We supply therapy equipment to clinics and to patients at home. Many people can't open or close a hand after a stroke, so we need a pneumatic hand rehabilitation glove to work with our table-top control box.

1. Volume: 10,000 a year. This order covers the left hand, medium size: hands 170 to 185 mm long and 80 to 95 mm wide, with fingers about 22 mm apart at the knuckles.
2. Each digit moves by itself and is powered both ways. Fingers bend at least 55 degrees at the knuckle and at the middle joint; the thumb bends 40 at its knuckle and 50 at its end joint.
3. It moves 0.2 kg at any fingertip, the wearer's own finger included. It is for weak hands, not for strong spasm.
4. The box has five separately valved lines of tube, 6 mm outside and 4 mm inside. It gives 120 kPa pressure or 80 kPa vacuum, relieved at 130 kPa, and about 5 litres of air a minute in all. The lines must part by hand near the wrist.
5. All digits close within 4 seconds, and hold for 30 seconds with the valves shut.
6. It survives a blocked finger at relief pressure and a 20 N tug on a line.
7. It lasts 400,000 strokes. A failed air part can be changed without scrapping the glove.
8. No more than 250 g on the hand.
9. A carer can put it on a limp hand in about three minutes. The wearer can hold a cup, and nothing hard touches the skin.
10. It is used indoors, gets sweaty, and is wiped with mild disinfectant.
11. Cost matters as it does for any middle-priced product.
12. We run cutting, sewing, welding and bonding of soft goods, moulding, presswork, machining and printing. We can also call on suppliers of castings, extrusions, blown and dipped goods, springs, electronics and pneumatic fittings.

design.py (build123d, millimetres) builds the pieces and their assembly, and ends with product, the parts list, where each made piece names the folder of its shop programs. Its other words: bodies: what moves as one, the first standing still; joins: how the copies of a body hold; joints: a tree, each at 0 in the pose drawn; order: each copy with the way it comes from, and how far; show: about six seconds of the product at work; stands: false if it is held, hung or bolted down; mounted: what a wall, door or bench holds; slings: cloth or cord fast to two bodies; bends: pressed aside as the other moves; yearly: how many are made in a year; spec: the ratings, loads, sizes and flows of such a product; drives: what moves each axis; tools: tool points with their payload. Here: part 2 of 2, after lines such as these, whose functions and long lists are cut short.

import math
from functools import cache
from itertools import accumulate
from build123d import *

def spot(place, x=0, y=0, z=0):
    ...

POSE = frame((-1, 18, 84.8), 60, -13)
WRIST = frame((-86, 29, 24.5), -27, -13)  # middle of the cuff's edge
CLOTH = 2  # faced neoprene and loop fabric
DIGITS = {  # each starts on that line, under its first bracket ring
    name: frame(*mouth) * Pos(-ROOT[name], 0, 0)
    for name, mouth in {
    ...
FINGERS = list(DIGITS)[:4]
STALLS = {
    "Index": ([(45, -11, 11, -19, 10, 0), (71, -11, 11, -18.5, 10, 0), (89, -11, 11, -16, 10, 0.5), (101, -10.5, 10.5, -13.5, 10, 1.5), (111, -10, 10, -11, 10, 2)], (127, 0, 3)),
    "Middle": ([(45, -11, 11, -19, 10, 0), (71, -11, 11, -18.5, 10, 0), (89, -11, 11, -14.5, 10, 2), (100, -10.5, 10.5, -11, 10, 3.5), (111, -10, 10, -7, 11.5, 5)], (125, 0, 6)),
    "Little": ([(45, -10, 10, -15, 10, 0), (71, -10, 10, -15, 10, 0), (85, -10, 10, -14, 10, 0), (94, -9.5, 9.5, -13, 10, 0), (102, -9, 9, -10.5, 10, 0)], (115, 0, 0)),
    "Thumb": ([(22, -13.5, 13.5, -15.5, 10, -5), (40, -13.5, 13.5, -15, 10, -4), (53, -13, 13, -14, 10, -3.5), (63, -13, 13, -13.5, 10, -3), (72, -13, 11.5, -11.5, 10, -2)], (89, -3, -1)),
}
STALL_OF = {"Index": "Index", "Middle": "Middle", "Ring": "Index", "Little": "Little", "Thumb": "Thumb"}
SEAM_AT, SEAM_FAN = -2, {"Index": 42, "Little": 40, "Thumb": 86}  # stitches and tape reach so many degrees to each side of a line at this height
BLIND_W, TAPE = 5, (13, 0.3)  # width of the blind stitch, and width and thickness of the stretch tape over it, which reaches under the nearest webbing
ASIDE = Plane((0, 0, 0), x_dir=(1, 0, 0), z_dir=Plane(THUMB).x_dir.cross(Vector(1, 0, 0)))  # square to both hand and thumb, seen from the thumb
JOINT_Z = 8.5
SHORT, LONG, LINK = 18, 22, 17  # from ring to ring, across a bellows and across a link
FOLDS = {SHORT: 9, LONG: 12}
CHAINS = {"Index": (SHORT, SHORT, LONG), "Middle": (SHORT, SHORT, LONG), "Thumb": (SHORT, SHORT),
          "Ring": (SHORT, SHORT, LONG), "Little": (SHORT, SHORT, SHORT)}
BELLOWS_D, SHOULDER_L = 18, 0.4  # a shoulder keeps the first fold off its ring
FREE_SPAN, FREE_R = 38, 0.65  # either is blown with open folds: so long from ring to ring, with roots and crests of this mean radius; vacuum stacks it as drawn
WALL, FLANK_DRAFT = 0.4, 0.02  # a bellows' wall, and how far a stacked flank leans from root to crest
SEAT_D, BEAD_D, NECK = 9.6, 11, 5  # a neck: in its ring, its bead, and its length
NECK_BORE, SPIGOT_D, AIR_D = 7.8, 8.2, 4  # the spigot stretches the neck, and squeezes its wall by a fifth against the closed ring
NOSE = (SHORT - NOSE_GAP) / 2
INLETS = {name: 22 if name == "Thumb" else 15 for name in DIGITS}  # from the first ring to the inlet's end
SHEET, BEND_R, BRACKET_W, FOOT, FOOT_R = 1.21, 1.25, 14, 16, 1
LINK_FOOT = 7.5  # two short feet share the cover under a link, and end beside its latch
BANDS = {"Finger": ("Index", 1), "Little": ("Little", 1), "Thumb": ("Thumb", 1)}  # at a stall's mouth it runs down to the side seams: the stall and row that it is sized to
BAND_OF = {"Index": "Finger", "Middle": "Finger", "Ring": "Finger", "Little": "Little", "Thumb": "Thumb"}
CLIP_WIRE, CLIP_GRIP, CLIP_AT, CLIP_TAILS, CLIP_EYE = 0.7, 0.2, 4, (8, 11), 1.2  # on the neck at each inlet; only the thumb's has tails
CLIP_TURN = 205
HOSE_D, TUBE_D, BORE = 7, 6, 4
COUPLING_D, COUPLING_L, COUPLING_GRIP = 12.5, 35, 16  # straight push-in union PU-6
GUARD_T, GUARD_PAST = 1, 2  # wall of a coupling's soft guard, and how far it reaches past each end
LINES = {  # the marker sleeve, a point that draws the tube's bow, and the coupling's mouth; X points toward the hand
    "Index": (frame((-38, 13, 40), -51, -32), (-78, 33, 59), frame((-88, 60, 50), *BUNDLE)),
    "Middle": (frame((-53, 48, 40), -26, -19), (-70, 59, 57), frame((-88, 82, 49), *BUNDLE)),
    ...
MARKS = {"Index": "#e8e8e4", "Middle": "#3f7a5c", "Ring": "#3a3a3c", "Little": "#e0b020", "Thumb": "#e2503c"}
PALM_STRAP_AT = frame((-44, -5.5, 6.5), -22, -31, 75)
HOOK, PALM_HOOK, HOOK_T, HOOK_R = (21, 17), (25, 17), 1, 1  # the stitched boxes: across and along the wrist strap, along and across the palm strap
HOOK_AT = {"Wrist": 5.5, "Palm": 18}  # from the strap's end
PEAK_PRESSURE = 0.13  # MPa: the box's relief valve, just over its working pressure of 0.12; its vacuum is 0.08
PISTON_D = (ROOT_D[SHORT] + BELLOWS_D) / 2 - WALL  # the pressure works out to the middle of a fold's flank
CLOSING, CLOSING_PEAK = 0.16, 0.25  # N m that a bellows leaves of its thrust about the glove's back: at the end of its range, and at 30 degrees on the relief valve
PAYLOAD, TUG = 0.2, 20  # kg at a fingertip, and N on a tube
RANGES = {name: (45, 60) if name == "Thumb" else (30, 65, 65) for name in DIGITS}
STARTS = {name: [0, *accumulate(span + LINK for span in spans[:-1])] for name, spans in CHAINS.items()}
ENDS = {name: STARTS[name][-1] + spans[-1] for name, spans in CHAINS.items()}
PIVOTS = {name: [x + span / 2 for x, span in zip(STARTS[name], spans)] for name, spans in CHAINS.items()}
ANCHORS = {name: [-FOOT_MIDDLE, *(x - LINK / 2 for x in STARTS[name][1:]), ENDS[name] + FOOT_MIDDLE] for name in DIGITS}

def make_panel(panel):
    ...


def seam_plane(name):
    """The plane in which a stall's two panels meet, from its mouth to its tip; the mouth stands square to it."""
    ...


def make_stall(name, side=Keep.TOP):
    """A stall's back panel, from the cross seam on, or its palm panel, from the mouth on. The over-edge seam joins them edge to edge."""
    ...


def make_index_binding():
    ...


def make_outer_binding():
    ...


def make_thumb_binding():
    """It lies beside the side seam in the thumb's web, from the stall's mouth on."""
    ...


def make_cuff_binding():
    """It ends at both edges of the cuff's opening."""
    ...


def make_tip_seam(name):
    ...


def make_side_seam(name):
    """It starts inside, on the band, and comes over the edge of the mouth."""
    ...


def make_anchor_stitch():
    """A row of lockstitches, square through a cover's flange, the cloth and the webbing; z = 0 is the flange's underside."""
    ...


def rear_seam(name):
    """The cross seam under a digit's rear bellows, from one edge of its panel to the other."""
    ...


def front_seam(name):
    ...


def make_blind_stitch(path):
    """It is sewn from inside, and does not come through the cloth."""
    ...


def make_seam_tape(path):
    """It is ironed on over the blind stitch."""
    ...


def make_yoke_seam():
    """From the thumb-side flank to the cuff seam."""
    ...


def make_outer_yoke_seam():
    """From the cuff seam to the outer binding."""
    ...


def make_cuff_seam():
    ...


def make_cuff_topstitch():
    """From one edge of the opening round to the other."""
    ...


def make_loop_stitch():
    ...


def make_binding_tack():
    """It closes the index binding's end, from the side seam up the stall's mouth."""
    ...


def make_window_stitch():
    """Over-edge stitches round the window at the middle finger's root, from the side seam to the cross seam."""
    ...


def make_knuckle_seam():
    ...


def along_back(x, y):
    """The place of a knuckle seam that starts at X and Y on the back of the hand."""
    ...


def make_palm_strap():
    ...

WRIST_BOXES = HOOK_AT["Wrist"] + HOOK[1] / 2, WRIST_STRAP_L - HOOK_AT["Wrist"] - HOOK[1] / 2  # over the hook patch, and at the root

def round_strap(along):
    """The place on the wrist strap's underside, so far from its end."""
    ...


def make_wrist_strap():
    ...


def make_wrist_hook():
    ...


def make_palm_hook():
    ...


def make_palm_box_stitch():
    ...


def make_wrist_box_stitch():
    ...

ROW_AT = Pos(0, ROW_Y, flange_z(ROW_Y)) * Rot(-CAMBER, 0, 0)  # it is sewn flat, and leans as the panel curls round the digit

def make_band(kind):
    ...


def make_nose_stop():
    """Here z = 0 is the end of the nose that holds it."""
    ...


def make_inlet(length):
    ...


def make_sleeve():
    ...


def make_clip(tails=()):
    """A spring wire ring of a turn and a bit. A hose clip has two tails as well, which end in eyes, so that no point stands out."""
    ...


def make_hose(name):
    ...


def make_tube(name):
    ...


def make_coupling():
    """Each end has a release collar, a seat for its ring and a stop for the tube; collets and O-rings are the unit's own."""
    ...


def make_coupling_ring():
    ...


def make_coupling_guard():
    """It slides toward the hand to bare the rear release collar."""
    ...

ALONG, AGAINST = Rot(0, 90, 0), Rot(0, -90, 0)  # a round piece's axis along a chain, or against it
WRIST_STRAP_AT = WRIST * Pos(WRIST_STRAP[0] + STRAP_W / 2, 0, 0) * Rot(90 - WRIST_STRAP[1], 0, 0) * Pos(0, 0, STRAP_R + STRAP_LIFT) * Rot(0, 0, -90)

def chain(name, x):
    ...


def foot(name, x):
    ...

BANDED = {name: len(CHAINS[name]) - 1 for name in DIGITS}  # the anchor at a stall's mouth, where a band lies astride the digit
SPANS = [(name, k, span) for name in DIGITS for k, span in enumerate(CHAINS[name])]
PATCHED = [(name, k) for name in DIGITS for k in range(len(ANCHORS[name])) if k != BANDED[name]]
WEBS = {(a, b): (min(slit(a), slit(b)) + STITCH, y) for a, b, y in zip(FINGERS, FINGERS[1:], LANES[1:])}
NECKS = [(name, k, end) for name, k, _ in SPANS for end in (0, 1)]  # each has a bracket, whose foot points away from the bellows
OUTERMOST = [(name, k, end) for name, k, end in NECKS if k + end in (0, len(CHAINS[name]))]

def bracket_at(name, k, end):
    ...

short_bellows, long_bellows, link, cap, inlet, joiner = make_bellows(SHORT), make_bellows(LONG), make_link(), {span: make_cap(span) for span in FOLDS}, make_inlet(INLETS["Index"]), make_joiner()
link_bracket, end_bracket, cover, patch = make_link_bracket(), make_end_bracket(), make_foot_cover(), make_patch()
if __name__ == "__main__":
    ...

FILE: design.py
    nose_stop, coupling_guard = make_nose_stop(), make_coupling_guard()
    anchor_stitch, wrist_box, sleeve, coupling, coupling_ring = make_anchor_stitch(), make_wrist_box_stitch(), make_sleeve(), make_coupling(), make_coupling_ring()
    stall, palm = ({n: make_stall(n, side) for n in STALLS} for side in (Keep.TOP, Keep.BOTTOM))
    tip_seam, band, knuckle_seam, neck_ring = {n: make_tip_seam(n) for n in STALLS}, {n: make_band(n) for n in BANDS}, make_knuckle_seam(), make_clip()
    side_seam = {n: make_side_seam(n) for n in STALLS}
    cross_stitch, cross_tape = ({n: make(front_seam(n)) for n in SEAM_FAN} for make in (make_blind_stitch, make_seam_tape))
    at = {name: POSE * place for name, place in DIGITS.items()}
    sides = {n: (Pos(), seam_plane(n).location * Rot(180, 0, 0) * seam_plane(n).location.inverse()) for n in STALLS}  # turned over in the seam's plane
    palm_box = POSE * PALM_STRAP_AT * Pos(HOOK_AT["Palm"] + PALM_HOOK[0] / 2, 0, 0)
    assembly = Compound(children=[
        POSE * make_panel("Thumb-side cuff"),  # Thumb-side cuff panel-1
        POSE * make_panel("Outer cuff"),  # Outer cuff panel-1
        POSE * make_panel("Back"),  # Back panel-1
        POSE * make_panel("Gusset"),  # Gusset panel-1
        POSE * make_panel("Index knuckle"),  # Index knuckle panel-1
        POSE * make_panel("Middle knuckle"),  # Middle knuckle panel-1
        POSE * make_panel("Ring knuckle"),  # Ring knuckle panel-1
        POSE * make_panel("Little knuckle"),  # Little knuckle panel-1
        POSE * make_panel("Thumb root"),  # Thumb root panel-1
        POSE * make_panel("Loop"),  # Loop panel-1
        *[at[n] * stall["Index"] for n in ("Index", "Ring")],  # Finger stall
        at["Middle"] * stall["Middle"],  # Middle stall-1
        at["Little"] * stall["Little"],  # Little stall-1
        at["Thumb"] * stall["Thumb"],  # Thumb stall-1
        *[at[n] * palm["Index"] for n in ("Index", "Ring")],  # Finger palm panel
        at["Middle"] * palm["Middle"],  # Middle palm panel-1
        at["Little"] * palm["Little"],  # Little palm panel-1
        at["Thumb"] * palm["Thumb"],  # Thumb palm panel-1
        *[at[n] * tip_seam["Index"] for n in ("Index", "Ring")],  # Finger tip seam
        at["Middle"] * tip_seam["Middle"],  # Middle tip seam-1
        at["Little"] * tip_seam["Little"],  # Little tip seam-1
        at["Thumb"] * tip_seam["Thumb"],  # Thumb tip seam-1
        *[at[n] * side * side_seam["Index"] for n in ("Index", "Ring") for side in sides["Index"]],  # Finger side seam
        *[at["Middle"] * side * side_seam["Middle"] for side in sides["Middle"]],  # Middle side seam
        *[at["Little"] * side * side_seam["Little"] for side in sides["Little"]],  # Little side seam
        *[at["Thumb"] * side * side_seam["Thumb"] for side in sides["Thumb"]],  # Thumb side seam
        POSE * make_blind_stitch(rear_seam("Index")),  # Index rear seam-1
        POSE * make_blind_stitch(rear_seam("Middle")),  # Middle rear seam-1
        POSE * make_blind_stitch(rear_seam("Ring")),  # Ring rear seam-1
        POSE * make_blind_stitch(rear_seam("Little")),  # Little rear seam-1
        POSE * make_blind_stitch(rear_seam("Thumb")),  # Thumb rear seam-1
        POSE * make_seam_tape(rear_seam("Index")),  # Index rear tape-1
        POSE * make_seam_tape(rear_seam("Middle")),  # Middle rear tape-1
        POSE * make_seam_tape(rear_seam("Ring")),  # Ring rear tape-1
        POSE * make_seam_tape(rear_seam("Little")),  # Little rear tape-1
        POSE * make_seam_tape(rear_seam("Thumb")),  # Thumb rear tape-1
        *[at[n] * cross_stitch["Index"] for n in FINGERS[:3]],  # Finger front seam
        at["Little"] * cross_stitch["Little"],  # Little front seam-1
        at["Thumb"] * cross_stitch["Thumb"],  # Thumb front seam-1
        *[at[n] * cross_tape["Index"] for n in FINGERS[:3]],  # Finger front tape
        at["Little"] * cross_tape["Little"],  # Little front tape-1
        at["Thumb"] * cross_tape["Thumb"],  # Thumb front tape-1
        at["Middle"] * make_window_stitch(),  # Window stitch-1
        POSE * make_yoke_seam(),  # Yoke seam-1
        POSE * make_outer_yoke_seam(),  # Outer yoke seam-1
        POSE * make_cuff_seam(),  # Cuff seam-1
        POSE * WRIST * make_cuff_topstitch(),  # Cuff topstitch-1
        POSE * make_loop_stitch(),  # Loop stitch-1
        at["Index"] * make_binding_tack(),  # Binding tack-1
        *[POSE * along_back(*start) * knuckle_seam for start in WEBS.values()],  # Knuckle seam
        POSE * make_index_binding(),  # Index binding-1
        POSE * make_outer_binding(),  # Outer binding-1
        at["Thumb"] * make_thumb_binding(),  # Thumb binding-1
        POSE * WRIST * make_cuff_binding(),  # Cuff binding-1
        POSE * PALM_STRAP_AT * make_palm_strap(),  # Palm strap-1
        palm_box * Pos(0, 0, -HOOK_T) * make_palm_hook(),  # Palm hook patch-1
        palm_box * Pos(0, 0, CLOTH) * make_palm_box_stitch(),  # Palm box stitch-1
        POSE * WRIST_STRAP_AT * make_wrist_strap(),  # Wrist strap-1
        POSE * WRIST_STRAP_AT * round_strap(HOOK_AT["Wrist"] + 1) * Pos(-1, 0, -HOOK_T) * make_wrist_hook(),  # Wrist hook patch-1
        *[POSE * WRIST_STRAP_AT * round_strap(along) * wrist_box for along in WRIST_BOXES],  # Wrist box stitch
        *[at[n] * Pos(ANCHORS[n][BANDED[n]], 0, 0) * band["Finger"] for n in FINGERS[:3]],  # Finger band
        at["Little"] * Pos(ANCHORS["Little"][BANDED["Little"]], 0, 0) * band["Little"],  # Little band-1
        at["Thumb"] * Pos(ANCHORS["Thumb"][BANDED["Thumb"]], 0, 0) * band["Thumb"],  # Thumb band-1
        *[foot(n, x) * Rot(0, 0, side) * ROW_AT * anchor_stitch for n in DIGITS for x in ANCHORS[n] for side in (0, 180)],  # Anchor stitch
        *[at[n] * Pos(ANCHORS[n][k], 0, 0) * patch for n, k in PATCHED],  # Anchor patch
        *[foot(n, x) * Rot(0, 0, 180 * (x > ENDS[n])) * cover for n in DIGITS for x in ANCHORS[n]],  # Foot cover
        *[bracket_at(*neck) * end_bracket for neck in OUTERMOST],  # End bracket
        *[bracket_at(*neck) * link_bracket for neck in NECKS if neck not in OUTERMOST],  # Link bracket
        *[chain(n, STARTS[n][k]) * ALONG * short_bellows for n, k, span in SPANS if span == SHORT],  # Short bellows
        *[chain(n, STARTS[n][k]) * ALONG * long_bellows for n, k, span in SPANS if span == LONG],  # Long bellows
        *[chain(n, x - LINK) * ALONG * link for n in DIGITS for x in STARTS[n][1:]],  # Link
        *[chain(n, STARTS[n][k] + NOSE) * ALONG * nose_stop for n, k, _ in SPANS],  # Nose stop
        *[chain(n, ENDS[n]) * ALONG * cap[SHORT] for n in DIGITS if CHAINS[n][-1] == SHORT],  # Short tip cap
        *[chain(n, ENDS[n]) * ALONG * cap[LONG] for n in DIGITS if CHAINS[n][-1] == LONG],  # Long tip cap
        *[chain(n, 0) * AGAINST * Rot(0, 0, 180) * inlet for n in FINGERS],  # Inlet
        chain("Thumb", 0) * AGAINST * Rot(0, 0, 180) * make_inlet(INLETS["Thumb"]),  # Thumb inlet-1
        *[chain(n, -CLIP_AT) * ALONG * neck_ring for n in FINGERS],  # Neck ring
        chain("Thumb", -CLIP_AT) * ALONG * Rot(0, 0, CLIP_TURN) * make_clip(CLIP_TAILS),  # Hose clip-1
        POSE * make_hose("Index"),  # Index hose-1
        POSE * make_hose("Middle"),  # Middle hose-1
        POSE * make_hose("Ring"),  # Ring hose-1
        POSE * make_hose("Little"),  # Little hose-1
        POSE * make_hose("Thumb"),  # Thumb hose-1
        *[POSE * LINES[n][0] * ALONG * joiner for n in DIGITS],  # Hose joiner
        POSE * LINES["Index"][0] * ALONG * sleeve,  # Index sleeve-1
        POSE * LINES["Middle"][0] * ALONG * sleeve,  # Middle sleeve-1
        POSE * LINES["Ring"][0] * ALONG * sleeve,  # Ring sleeve-1
        POSE * LINES["Little"][0] * ALONG * sleeve,  # Little sleeve-1
        POSE * LINES["Thumb"][0] * ALONG * sleeve,  # Thumb sleeve-1
        POSE * make_tube("Index"),  # Index tube-1
        POSE * make_tube("Middle"),  # Middle tube-1
        POSE * make_tube("Ring"),  # Ring tube-1
        POSE * make_tube("Little"),  # Little tube-1
        POSE * make_tube("Thumb"),  # Thumb tube-1
        *[POSE * LINES[n][2] * ALONG * coupling_guard for n in DIGITS],  # Coupling guard
        *[POSE * LINES[n][2] * ALONG * coupling for n in DIGITS],  # Coupling
        *[POSE * LINES[n][2] * end * coupling_ring for n in DIGITS for end in (ALONG, Pos(-COUPLING_L, 0, 0) * AGAINST)],  # Coupling ring
    ])

# ---------------------------------------------------------------- the product
BLUE, BLACK, BLUE_THREAD = "#1478dc fabric", "#101114 fabric", "#0f5cb0 fabric"
KIND = {name: "Finger" if STALL_OF[name] == "Index" else name for name in DIGITS}  # index and ring finger share their stall
KINDS = list(dict.fromkeys(KIND.values()))


def made(material, finish, *names, **more):
    return {name: {"folder": name.lower().replace(" ", "_").replace("-", "_"), "material": material, "finish": finish, **more} for name in names}


def bought(what, material, finish, *names, **more):
    return {name: {"bought": what, "material": material, "finish": finish, **more} for name in names}


# Panels and webbing are die-cut flat and get their shape from seams and hand; each is also set over a form
# The bellows are the glove's motors, and come from a bellows maker: polyether TPU, 95 Shore A (60 MPa), injection blow moulded, with moulded necks.
BELLOWS_SOLD = "TPU 95A finger bellows {} x {}, {} folds of R{}, wall {}, necks {} x {}, -0.8 to 1.5 bar, 500,000 strokes"
pieces = {
    **made("fabric", BLACK, "Thumb-side cuff panel", "Outer cuff panel", "Gusset panel"),  # loop-faced
    **made("fabric", BLACK, "Loop panel"),  # nylon loop tape
    **made("fabric", BLUE, "Back panel", *(f"{n} knuckle panel" for n in FINGERS), "Thumb root panel",
           *(f"{n} {what}" for n in KINDS for what in ("stall", "palm panel")), "Palm strap", "Wrist strap"),  # knit-faced neoprene
    **made("fabric", BLACK, "Palm hook patch", "Wrist hook patch"),  # nylon hook tape
    **made("fabric", BLACK, "Anchor patch", *(f"{n} band" for n in BANDS)),  # webbing that does not stretch
    **made("TPU", "#15161a plastic", "Foot cover", "Nose stop"),
    **made("TPE", "#15161a plastic", "Coupling guard"),
    **made("stainless steel 304", "chrome", "End bracket", "Link bracket"),
    **made("acetal (POM)", "#121214 plastic", "Link", "Short tip cap", "Long tip cap"),
    **made("ABS", "#161618 plastic", "Inlet", "Thumb inlet", "Hose joiner"),
    **bought(BELLOWS_SOLD.format(BELLOWS_D, FREE_SPAN, FOLDS[SHORT], FREE_R, WALL, SEAT_D, NECK_BORE), "TPU", "#161618 plastic", "Short bellows", flexible=True),
    **bought(BELLOWS_SOLD.format(BELLOWS_D, FREE_SPAN, FOLDS[LONG], FREE_R, WALL, SEAT_D, NECK_BORE), "TPU", "#161618 plastic", "Long bellows", flexible=True),
    **bought("polyester sewing thread, Tex 70", "fabric", BLUE_THREAD, *(f"{n} {what} seam" for n in KINDS for what in ("tip", "side")),
             "Yoke seam", "Outer yoke seam", "Knuckle seam", "Binding tack", "Window stitch", "Palm box stitch", "Wrist box stitch"),
    **bought("polyester sewing thread, Tex 70", "fabric", BLACK, "Anchor stitch", "Cuff seam", "Cuff topstitch", "Loop stitch",
             *(f"{n} rear seam" for n in DIGITS), *(f"{n} front seam" for n in BANDS)),
    **bought(f"iron-on stretch seam tape for neoprene, {TAPE[0]} x {TAPE[1]}", "fabric", BLACK, *(f"{n} rear tape" for n in DIGITS), *(f"{n} front tape" for n in BANDS)),
    **bought("elastic fold-over binding tape", "fabric", BLACK, "Index binding", "Outer binding", "Thumb binding", "Cuff binding"),
    **bought("spring wire hose clip 9 mm", "stainless spring steel 301", "chrome", "Hose clip", flexible=True),
    **bought("spring wire hose clip 9 mm, plain ring", "stainless spring steel 301", "chrome", "Neck ring", flexible=True),
    **bought("rubber air hose 7 x 4", "rubber NBR", "#18181a plastic", *(f"{n} hose" for n in DIGITS), tube=HOSE_D),
    **bought("polyurethane air tube 6 x 4", "TPU", "#3c86e6 plastic", *(f"{n} tube" for n in DIGITS), tube=TUBE_D),
    **{f"{n} sleeve": {"bought": "heat-shrink sleeve 9.5 mm", "material": "TPE", "finish": f"{MARKS[n]} plastic"} for n in DIGITS},
    **bought("straight push-in union PU-6 for 6 mm tube, -1 to 10 bar", "acetal (POM)", "#e4e0d8 plastic", "Coupling"),
    **bought("straight push-in union PU-6 for 6 mm tube, -1 to 10 bar", "brass C360", "nickel", "Coupling ring"),
}


def numbered(keys, piece):
    """The name of the copy that stands at each key, in the assembly's order."""
    names = [piece(key) for key in keys]
    return {key: f"{name}-{names[: k + 1].count(name)}" for k, (key, name) in enumerate(zip(keys, names))}


def way(place, x=0, y=0, z=0):
    """That direction of a place on the hand, in the product's frame."""
    return list(spot(POSE * place, x, y, z) - spot(POSE * place))


def put(copy, place, *moves):
    return {"put": [copy] if isinstance(copy, str) else copy, "path": [way(place, *move) for move in moves]}


def sewn(copy, how="threaded"):
    return {"put": [copy], "in_place": how}


FEET = [(name, k) for name in DIGITS for k in range(len(ANCHORS[name]))]
STALL = numbered(list(DIGITS), lambda n: f"{KIND[n]} stall")
PALM = numbered(list(DIGITS), lambda n: f"{KIND[n]} palm panel")
TIP_SEAM = numbered(list(DIGITS), lambda n: f"{KIND[n]} tip seam")
SIDE_SEAM = numbered([(n, side) for n in DIGITS for side in (0, 1)], lambda key: f"{KIND[key[0]]} side seam")
KNUCKLE_SEAMS = numbered(list(WEBS), lambda key: "Knuckle seam")
BACKING = numbered(FEET, lambda key: "Anchor patch" if key in PATCHED else f"{BAND_OF[key[0]]} band")
ROWS = numbered([(key, side) for key in FEET for side in (0, 1)], lambda key: "Anchor stitch")
COVER = numbered(FEET, lambda key: "Foot cover")
BRACKET = numbered(NECKS, lambda key: "End bracket" if key in OUTERMOST else "Link bracket")
FRONT_SEAM, FRONT_TAPE = (numbered(list(DIGITS), lambda n: f"{BAND_OF[n]} front {what}") for what in ("seam", "tape"))
SIZE = {SHORT: "Short", LONG: "Long"}
PLUGS = {name: ["Thumb inlet" if name == "Thumb" else "Inlet", *["Link"] * (len(spans) - 1), f"{SIZE[spans[-1]]} tip cap"] for name, spans in CHAINS.items()}
PLUG = numbered(FEET, lambda key: PLUGS[key[0]][key[1]])
BELLOWS = numbered([(n, k) for n, k, _ in SPANS], lambda key: f"{SIZE[CHAINS[key[0]][key[1]]]} bellows")
STOP = numbered([(n, k) for n, k, _ in SPANS], lambda key: "Nose stop")
PANEL = {name: f"{name} knuckle panel-1" for name in FINGERS} | {"Thumb": "Thumb root panel-1"}
NEAR_CUFF, FAR_CUFF, BACK_PANEL = "Thumb-side cuff panel-1", "Outer cuff panel-1", "Back panel-1"
FIRST_FOOT_ON = {name: NEAR_CUFF if name == "Thumb" else BACK_PANEL for name in DIGITS}
EDGING = {"Index": "Index binding-1", "Little": "Outer binding-1"}
PISTON = math.pi * PISTON_D**2 / 4
HAND = Pos()

bodies = {"hand": [FAR_CUFF, NEAR_CUFF, BACK_PANEL]}
joints, drives, slings, tools, flows = [], [], [], [], []
joins = [[a, b, "sew"] for a, b in (
    *((seam_copy, cuff) for seam_copy in ("Cuff seam-1", "Cuff topstitch-1", "Cuff binding-1", BACK_PANEL) for cuff in (NEAR_CUFF, FAR_CUFF)),
    ("Gusset panel-1", BACK_PANEL), ("Gusset panel-1", NEAR_CUFF), ("Cuff seam-1", BACK_PANEL),
    ("Yoke seam-1", BACK_PANEL), ("Yoke seam-1", NEAR_CUFF), ("Outer yoke seam-1", BACK_PANEL), ("Outer yoke seam-1", FAR_CUFF),
    ("Loop stitch-1", "Loop panel-1"), ("Loop stitch-1", NEAR_CUFF), ("Loop panel-1", NEAR_CUFF), ("Palm strap-1", FAR_CUFF), ("Wrist strap-1", FAR_CUFF),
    *((f"{n} {what}-1", f"{n} strap-1") for n in ("Palm", "Wrist") for what in ("hook patch", "box stitch")), ("Wrist box stitch-2", "Wrist strap-1"),
)]
# The back of the glove is pieced first. Its covers, 2.2 high, are sewn on while it lies open under a flat-bed machine's needle; no steel goes in until all sewing is done.
order = [
    {"put": [FAR_CUFF]},
    put(NEAR_CUFF, ASIDE.location, (0, 0, 70)),
    put(BACK_PANEL, HAND, (40, 0, 0)),
    sewn("Cuff seam-1"),
    put("Gusset panel-1", HAND, (15, -15, 0)),
    sewn("Yoke seam-1"),
    sewn("Outer yoke seam-1"),
    put("Loop panel-1", PALM_STRAP_AT, (0, 0, 40)),
    sewn("Loop stitch-1"),
]
anchor_steps, closing_steps, coupling_steps, chain_steps, line_steps = [], [], [], [], {}

for number, (name, place) in enumerate(DIGITS.items(), 1):
    last, banded = len(CHAINS[name]), BANDED[name]
    stations = ("rear", "front") if name == "Thumb" else ("rear", "middle", "front")
    links = ["hand", *(f"{name.lower()} {part}" for part in ("knuckle", "root", "tip")[-last:])]
    hose, tube, sleeve, joiner = f"{name} hose-1", f"{name} tube-1", f"{name} sleeve-1", f"Hose joiner-{number}"
    clip = "Hose clip-1" if name == "Thumb" else f"Neck ring-{number}"
    coupling = [f"Coupling-{number}", f"Coupling ring-{2 * number - 1}", f"Coupling ring-{2 * number}", f"Coupling guard-{number}"]
    side_seams, halves = [SIDE_SEAM[name, side] for side in (0, 1)], [STALL[name], PALM[name]]
    under = [FIRST_FOOT_ON[name], PANEL[name], *[STALL[name]] * (last - 1)]
    anchor = [[COVER[name, k], BACKING[name, k], *(ROWS[(name, k), side] for side in (0, 1))] for k in range(last + 1)]

    # Each anchor: a cover is sewn through the cloth to the webbing inside, and leaves a pocket for the feet.
    for k, link in enumerate(links):
        cover, backing, *rows = anchor[k]
        joins += [[cover, under[k], "sew"], [backing, under[k], "sew"]] + [[row, other, "sew"] for row in rows for other in (cover, backing)]
        anchor_steps += [put(cover, place, (0, 0, 40)), *map(sewn, rows)]
        if k:
            bodies[link] = [*anchor[k], *(BRACKET[neck] for neck in ((name, k - 1, 1), (name, k, 0)) if neck in BRACKET), PLUG[name, k], BELLOWS[name, k - 1]]
    joins += [[BRACKET[name, 0, 0], COVER[name, 0], "snap"], [BRACKET[name, last - 1, 1], COVER[name, last], "snap"]]

    rear, front = [f"{name} rear seam-1", f"{name} rear tape-1"], [FRONT_SEAM[name], FRONT_TAPE[name]]
    for (thread, cover_tape), panels in ((rear, (FIRST_FOOT_ON[name], PANEL[name])), (front, (PANEL[name], STALL[name]))):
        joins += [[copy, panel, how] for copy, how in ((thread, "sew"), (cover_tape, "glue")) for panel in panels] + [[cover_tape, thread, "glue"]]
    joins += [[PANEL[name], FIRST_FOOT_ON[name], "sew"], [front[1], BACKING[name, banded], "glue"]]
    bodies[links[1]] += [PANEL[name]]
    bodies[links[banded]] += side_seams + front
    bodies[links[last]] += [*halves, TIP_SEAM[name]]
    joins += [[seam_copy, half, "sew"] for seam_copy in (TIP_SEAM[name], *side_seams) for half in halves] + [[*halves, "sew"]]
    joins += [[seam_copy, BACKING[name, banded], "sew"] for seam_copy in side_seams]
    slings += [[PANEL[name], "hand", links[banded]], *([half, links[banded], links[last]] for half in halves)]
    if name in EDGING:
        bodies[links[1]] += [EDGING[name]]
        joins += [[EDGING[name], other, "sew"] for other in (PANEL[name], BACK_PANEL, side_seams[name == "Little"])]
        slings += [[EDGING[name], "hand", links[banded]]]

    # Each bellows arches its digit about the cloth below it. The wearer's knuckles lie parallel, however a chain leans.
    axis = way(place if name == "Thumb" else HAND, y=1)
    share = Vector(axis).dot(Vector(way(place, y=1)))
    for k, (station, x, reach) in enumerate(zip(stations, PIVOTS[name], RANGES[name])):
        joint, bellows = f"{name.lower()} {station}", BELLOWS[name, k]
        joints += [{"name": joint, "type": "hinge", "on": links[k], "moves": links[k + 1], "range": [0, reach], "flexes": bellows,
                    "at": list(spot(POSE * place, x, 0, JOINT_Z)), "axis": axis}]
        drives += [{"joint": joint, "by": [PLUG[name, k], bellows], "rated": round(CLOSING * share, 3), "peak": round(CLOSING_PEAK * share, 3), "speed": reach}]
        joins += [[bellows, other, "press"] for end in (0, 1) for other in (PLUG[name, k + end], BRACKET[name, k, end])]
        joins += [[STOP[name, k], PLUG[name, k], "press"]]
        bodies[links[k]] += [STOP[name, k]]

    # The air line: the hose is bonded into the inlet and on to the joiner's barbs, and the sleeve is shrunk over them.
    joins += [[PLUG[name, 0], other, "glue"] for other in (COVER[name, 0], hose)] + [[hose, joiner, "glue"]]
    joins += [[clip, other[name, 0], "clamp"] for other in (BELLOWS, PLUG)]
    joins += [[*pair, "press"] for pair in ((tube, joiner), *((part, coupling[0]) for part in coupling[1:]))]
    joins += [[sleeve, hose, "press"], [tube, coupling[0], "press"]]  # heat shrinks the sleeve on, and a collet and an O-ring grip the tube
    tip = STALLS[STALL_OF[name]][1]
    tools += [{"on": STALL[name], "at": list(spot(POSE * place, tip[0] - 8, tip[1], tip[2])), "payload_kg": PAYLOAD}]
    flows += [{"of": "air", "bar": PEAK_PRESSURE * 10, "in": list(spot(POSE * LINES[name][2], 2 - COUPLING_L)), "out": list(spot(chain(name, ENDS[name] + 2))), "bore": 2}]

    order += [put(PANEL[name], place, (0, 0, 40)), sewn(rear[0]), sewn(rear[1], "wound"), put(STALL[name], place, (0, 0, 40)), sewn(front[0]), sewn(front[1], "wound")]
    order += [put(BACKING[name, k], place, (0, 0, -30)) for k in range(last + 1)]
    closing_steps += [put(PALM[name], place, (0, 0, -25)), *map(sewn, (TIP_SEAM[name], *side_seams))]
    closing_steps += [sewn(EDGING[name], "wound")] if name in EDGING else []

    # The first bracket and those in front of each bellows slide into their pockets, and the first bellows' empty necks are pinched and buttoned through their rings.
    # The line is made up on the bench. Its inlet locks the first neck, and is bonded to the cover.
    steps = [{"put": [PLUG[name, 0]]}, put(hose, place, (-25, 0, 0)), *(put(copy, LINES[name][0], (-25, 0, 0)) for copy in (joiner, sleeve, tube))]
    line_steps[name] = [put(BRACKET[name, k, end], place, ((1 - 2 * end) * (FOOT - 1), 0, 0), (0, 0, 40)) for k, end in [(0, 0), *((k, 1) for k in range(last))]]
    line_steps[name] += [put(BELLOWS[name, 0], place, (0, 0, 40)), put(clip, place, (-NECK, 0, 0), (0, 0, 40))]
    line_steps[name] += [{"group": f"{name} line", "steps": steps}, put(f"@{name} line", place, (-NOSE - NECK - 1, 0, 0), (0, 0, 70))]

    # Through each front neck a stop is pushed on to the nose inside.
    # A link or the cap then locks that neck. With the digit folded down at the next joint, its bellows goes on to the link, and its rear tongue into the pocket.
    # The front neck is buttoned through its ring as the digit is straightened. A bellows that leaks comes off the same way.
    stops = [put(STOP[name, k], place, (span + NECK, 0, 0), (0, 0, 40)) for k, span in enumerate(CHAINS[name])]
    for k in range(1, last):
        cell, steps = f"{name} {stations[k]} bellows", [{"put": [BELLOWS[name, k]]}, put(BRACKET[name, k, 0], place, (-25, 0, 0))]
        chain_steps += [stops[k - 1], put(PLUG[name, k], place, (SHORT - NOSE - 1, 0, 0), (0, 0, 40)), {"group": cell, "steps": steps}, put(f"@{cell}", place, (NOSE + LINK_FOOT, 0, 0), (0, 0, 40))]
    chain_steps += [stops[-1], put(PLUG[name, last], place, (25, 0, 0))]
    steps = [{"put": coupling[:-1]}, put(coupling[-1], LINES[name][2], (-COUPLING_L - 2 * GUARD_PAST - 1, 0, 0))]
    coupling_steps += [{"group": f"{name} coupling", "steps": steps}, put(f"@{name} coupling", LINES[name][2], (-25, 0, 0))]

for names, seam_copy in KNUCKLE_SEAMS.items():
    knuckles = [f"{name.lower()} knuckle" for name in names]
    bodies[knuckles[0]] += [seam_copy]
    joins += [[seam_copy, PANEL[name], "sew"] for name in names]
    slings += [[seam_copy, *knuckles]]
bodies["index root"] += ["Binding tack-1"]
bodies["middle root"] += ["Window stitch-1"]
bodies["thumb root"] += ["Thumb binding-1"]
joins += [["Thumb binding-1", other, "sew"] for other in (PALM["Thumb"], SIDE_SEAM["Thumb", 1])] + [[SIDE_SEAM["Thumb", side], PANEL["Thumb"], "sew"] for side in (0, 1)]
joins += [["Binding tack-1", other, "sew"] for other in (STALL["Index"], EDGING["Index"])] + [["Window stitch-1", STALL["Middle"], "sew"]]

order += [*map(sewn, KNUCKLE_SEAMS.values()), *anchor_steps, *closing_steps, sewn("Binding tack-1"), sewn("Window stitch-1")]
order += [sewn("Thumb binding-1", "wound"), sewn("Cuff binding-1", "wound"), sewn("Cuff topstitch-1")]
for name, at in (("Palm", PALM_STRAP_AT), ("Wrist", WRIST_STRAP_AT)):
    order += [{"group": f"{name} strap", "steps": [{"put": [f"{name} strap-1"]}, put(f"{name} hook patch-1", at, (0, 0, -8)), sewn(f"{name} box stitch-1")]}, sewn(f"@{name} strap", "wound")]
order += [sewn("Wrist box stitch-2")]
order += [step for name in ("Little", "Middle", "Ring", "Index", "Thumb") for step in line_steps[name]] + chain_steps + coupling_steps


def flexed(**angles):
    """Joint values with these digits bent and the others straight."""
    pose = {joint["name"]: 0 for joint in joints}
    for digit, values in angles.items():
        pose |= dict(zip([joint for joint in pose if joint.startswith(digit)], values))
    return pose


# Equal bellows on one pressure bend alike, and the back of the hand lets a rear one turn little. For a pinch or a grasp the box shuts the thumb's valve early.
PINCH, GRASP = {"index": (8, 47, 47), "thumb": (12, 12)}, (8, 55, 55)

# The loads: a blocked finger at the relief pressure, and a tug on a tube.
loads = [{"in": BELLOWS["Index", k], "bar": PEAK_PRESSURE * 10} for k in (0, 2)]
loads += [{"on": BRACKET["Index", k, 1], "newtons": round(PISTON * PEAK_PRESSURE), "way": way(DIGITS["Index"], x=1), "at": list(spot(chain("Index", x)))}
          for k, x in ((0, SHORT), (2, ENDS["Index"]))]
loads += [{"on": PLUG["Index", 0], "newtons": TUG, "way": way(DIGITS["Index"], x=-1), "at": list(spot(chain("Index", -INLETS["Index"])))}]

# The control box (pumps, valves, relief valve, board, 12 V 2 A supply, and a stop key that vents all fingers) stands apart and is left out; no wire comes to the glove.
# Each of its five finger valves feeds one chain, between -80 and +130 kPa: coupling, tube, joiner, hose, inlet, bellows and links, up to the tip cap.
product = {
    "name": "Pneumatic hand rehabilitation glove",
    "yearly": 10000,
    "pieces": pieces,
    "bodies": bodies,
    "joins": joins,
    "joints": joints,
    "drives": drives,
    "slings": slings,
    "bends": [[binding, half[name]] for name, binding in EDGING.items() for half in (STALL, PALM)] + [["Thumb binding-1", TIP_SEAM["Thumb"]]],  # each ends in its stall's side seam and folds with it
    "tools": tools,
    "order": order,
    "show": [
        {"move": flexed(**PINCH), "seconds": 1.2},
        {"move": flexed(), "seconds": 0.8},
        {"move": flexed(index=GRASP, middle=GRASP, ring=GRASP, little=GRASP, thumb=(4, 4)), "seconds": 1.4},
        {"move": flexed(), "seconds": 1},
        {"move": flexed(thumb=(34, 34)), "seconds": 0.9},
        {"move": flexed(), "seconds": 0.8},
    ],
    "stands": False,
    "mounted": [FAR_CUFF, NEAR_CUFF],  # it is worn: the wearer's wrist and the two straps hold the cuff
    "spec": {"grams": 210, "flows": flows, "loads": loads},
}
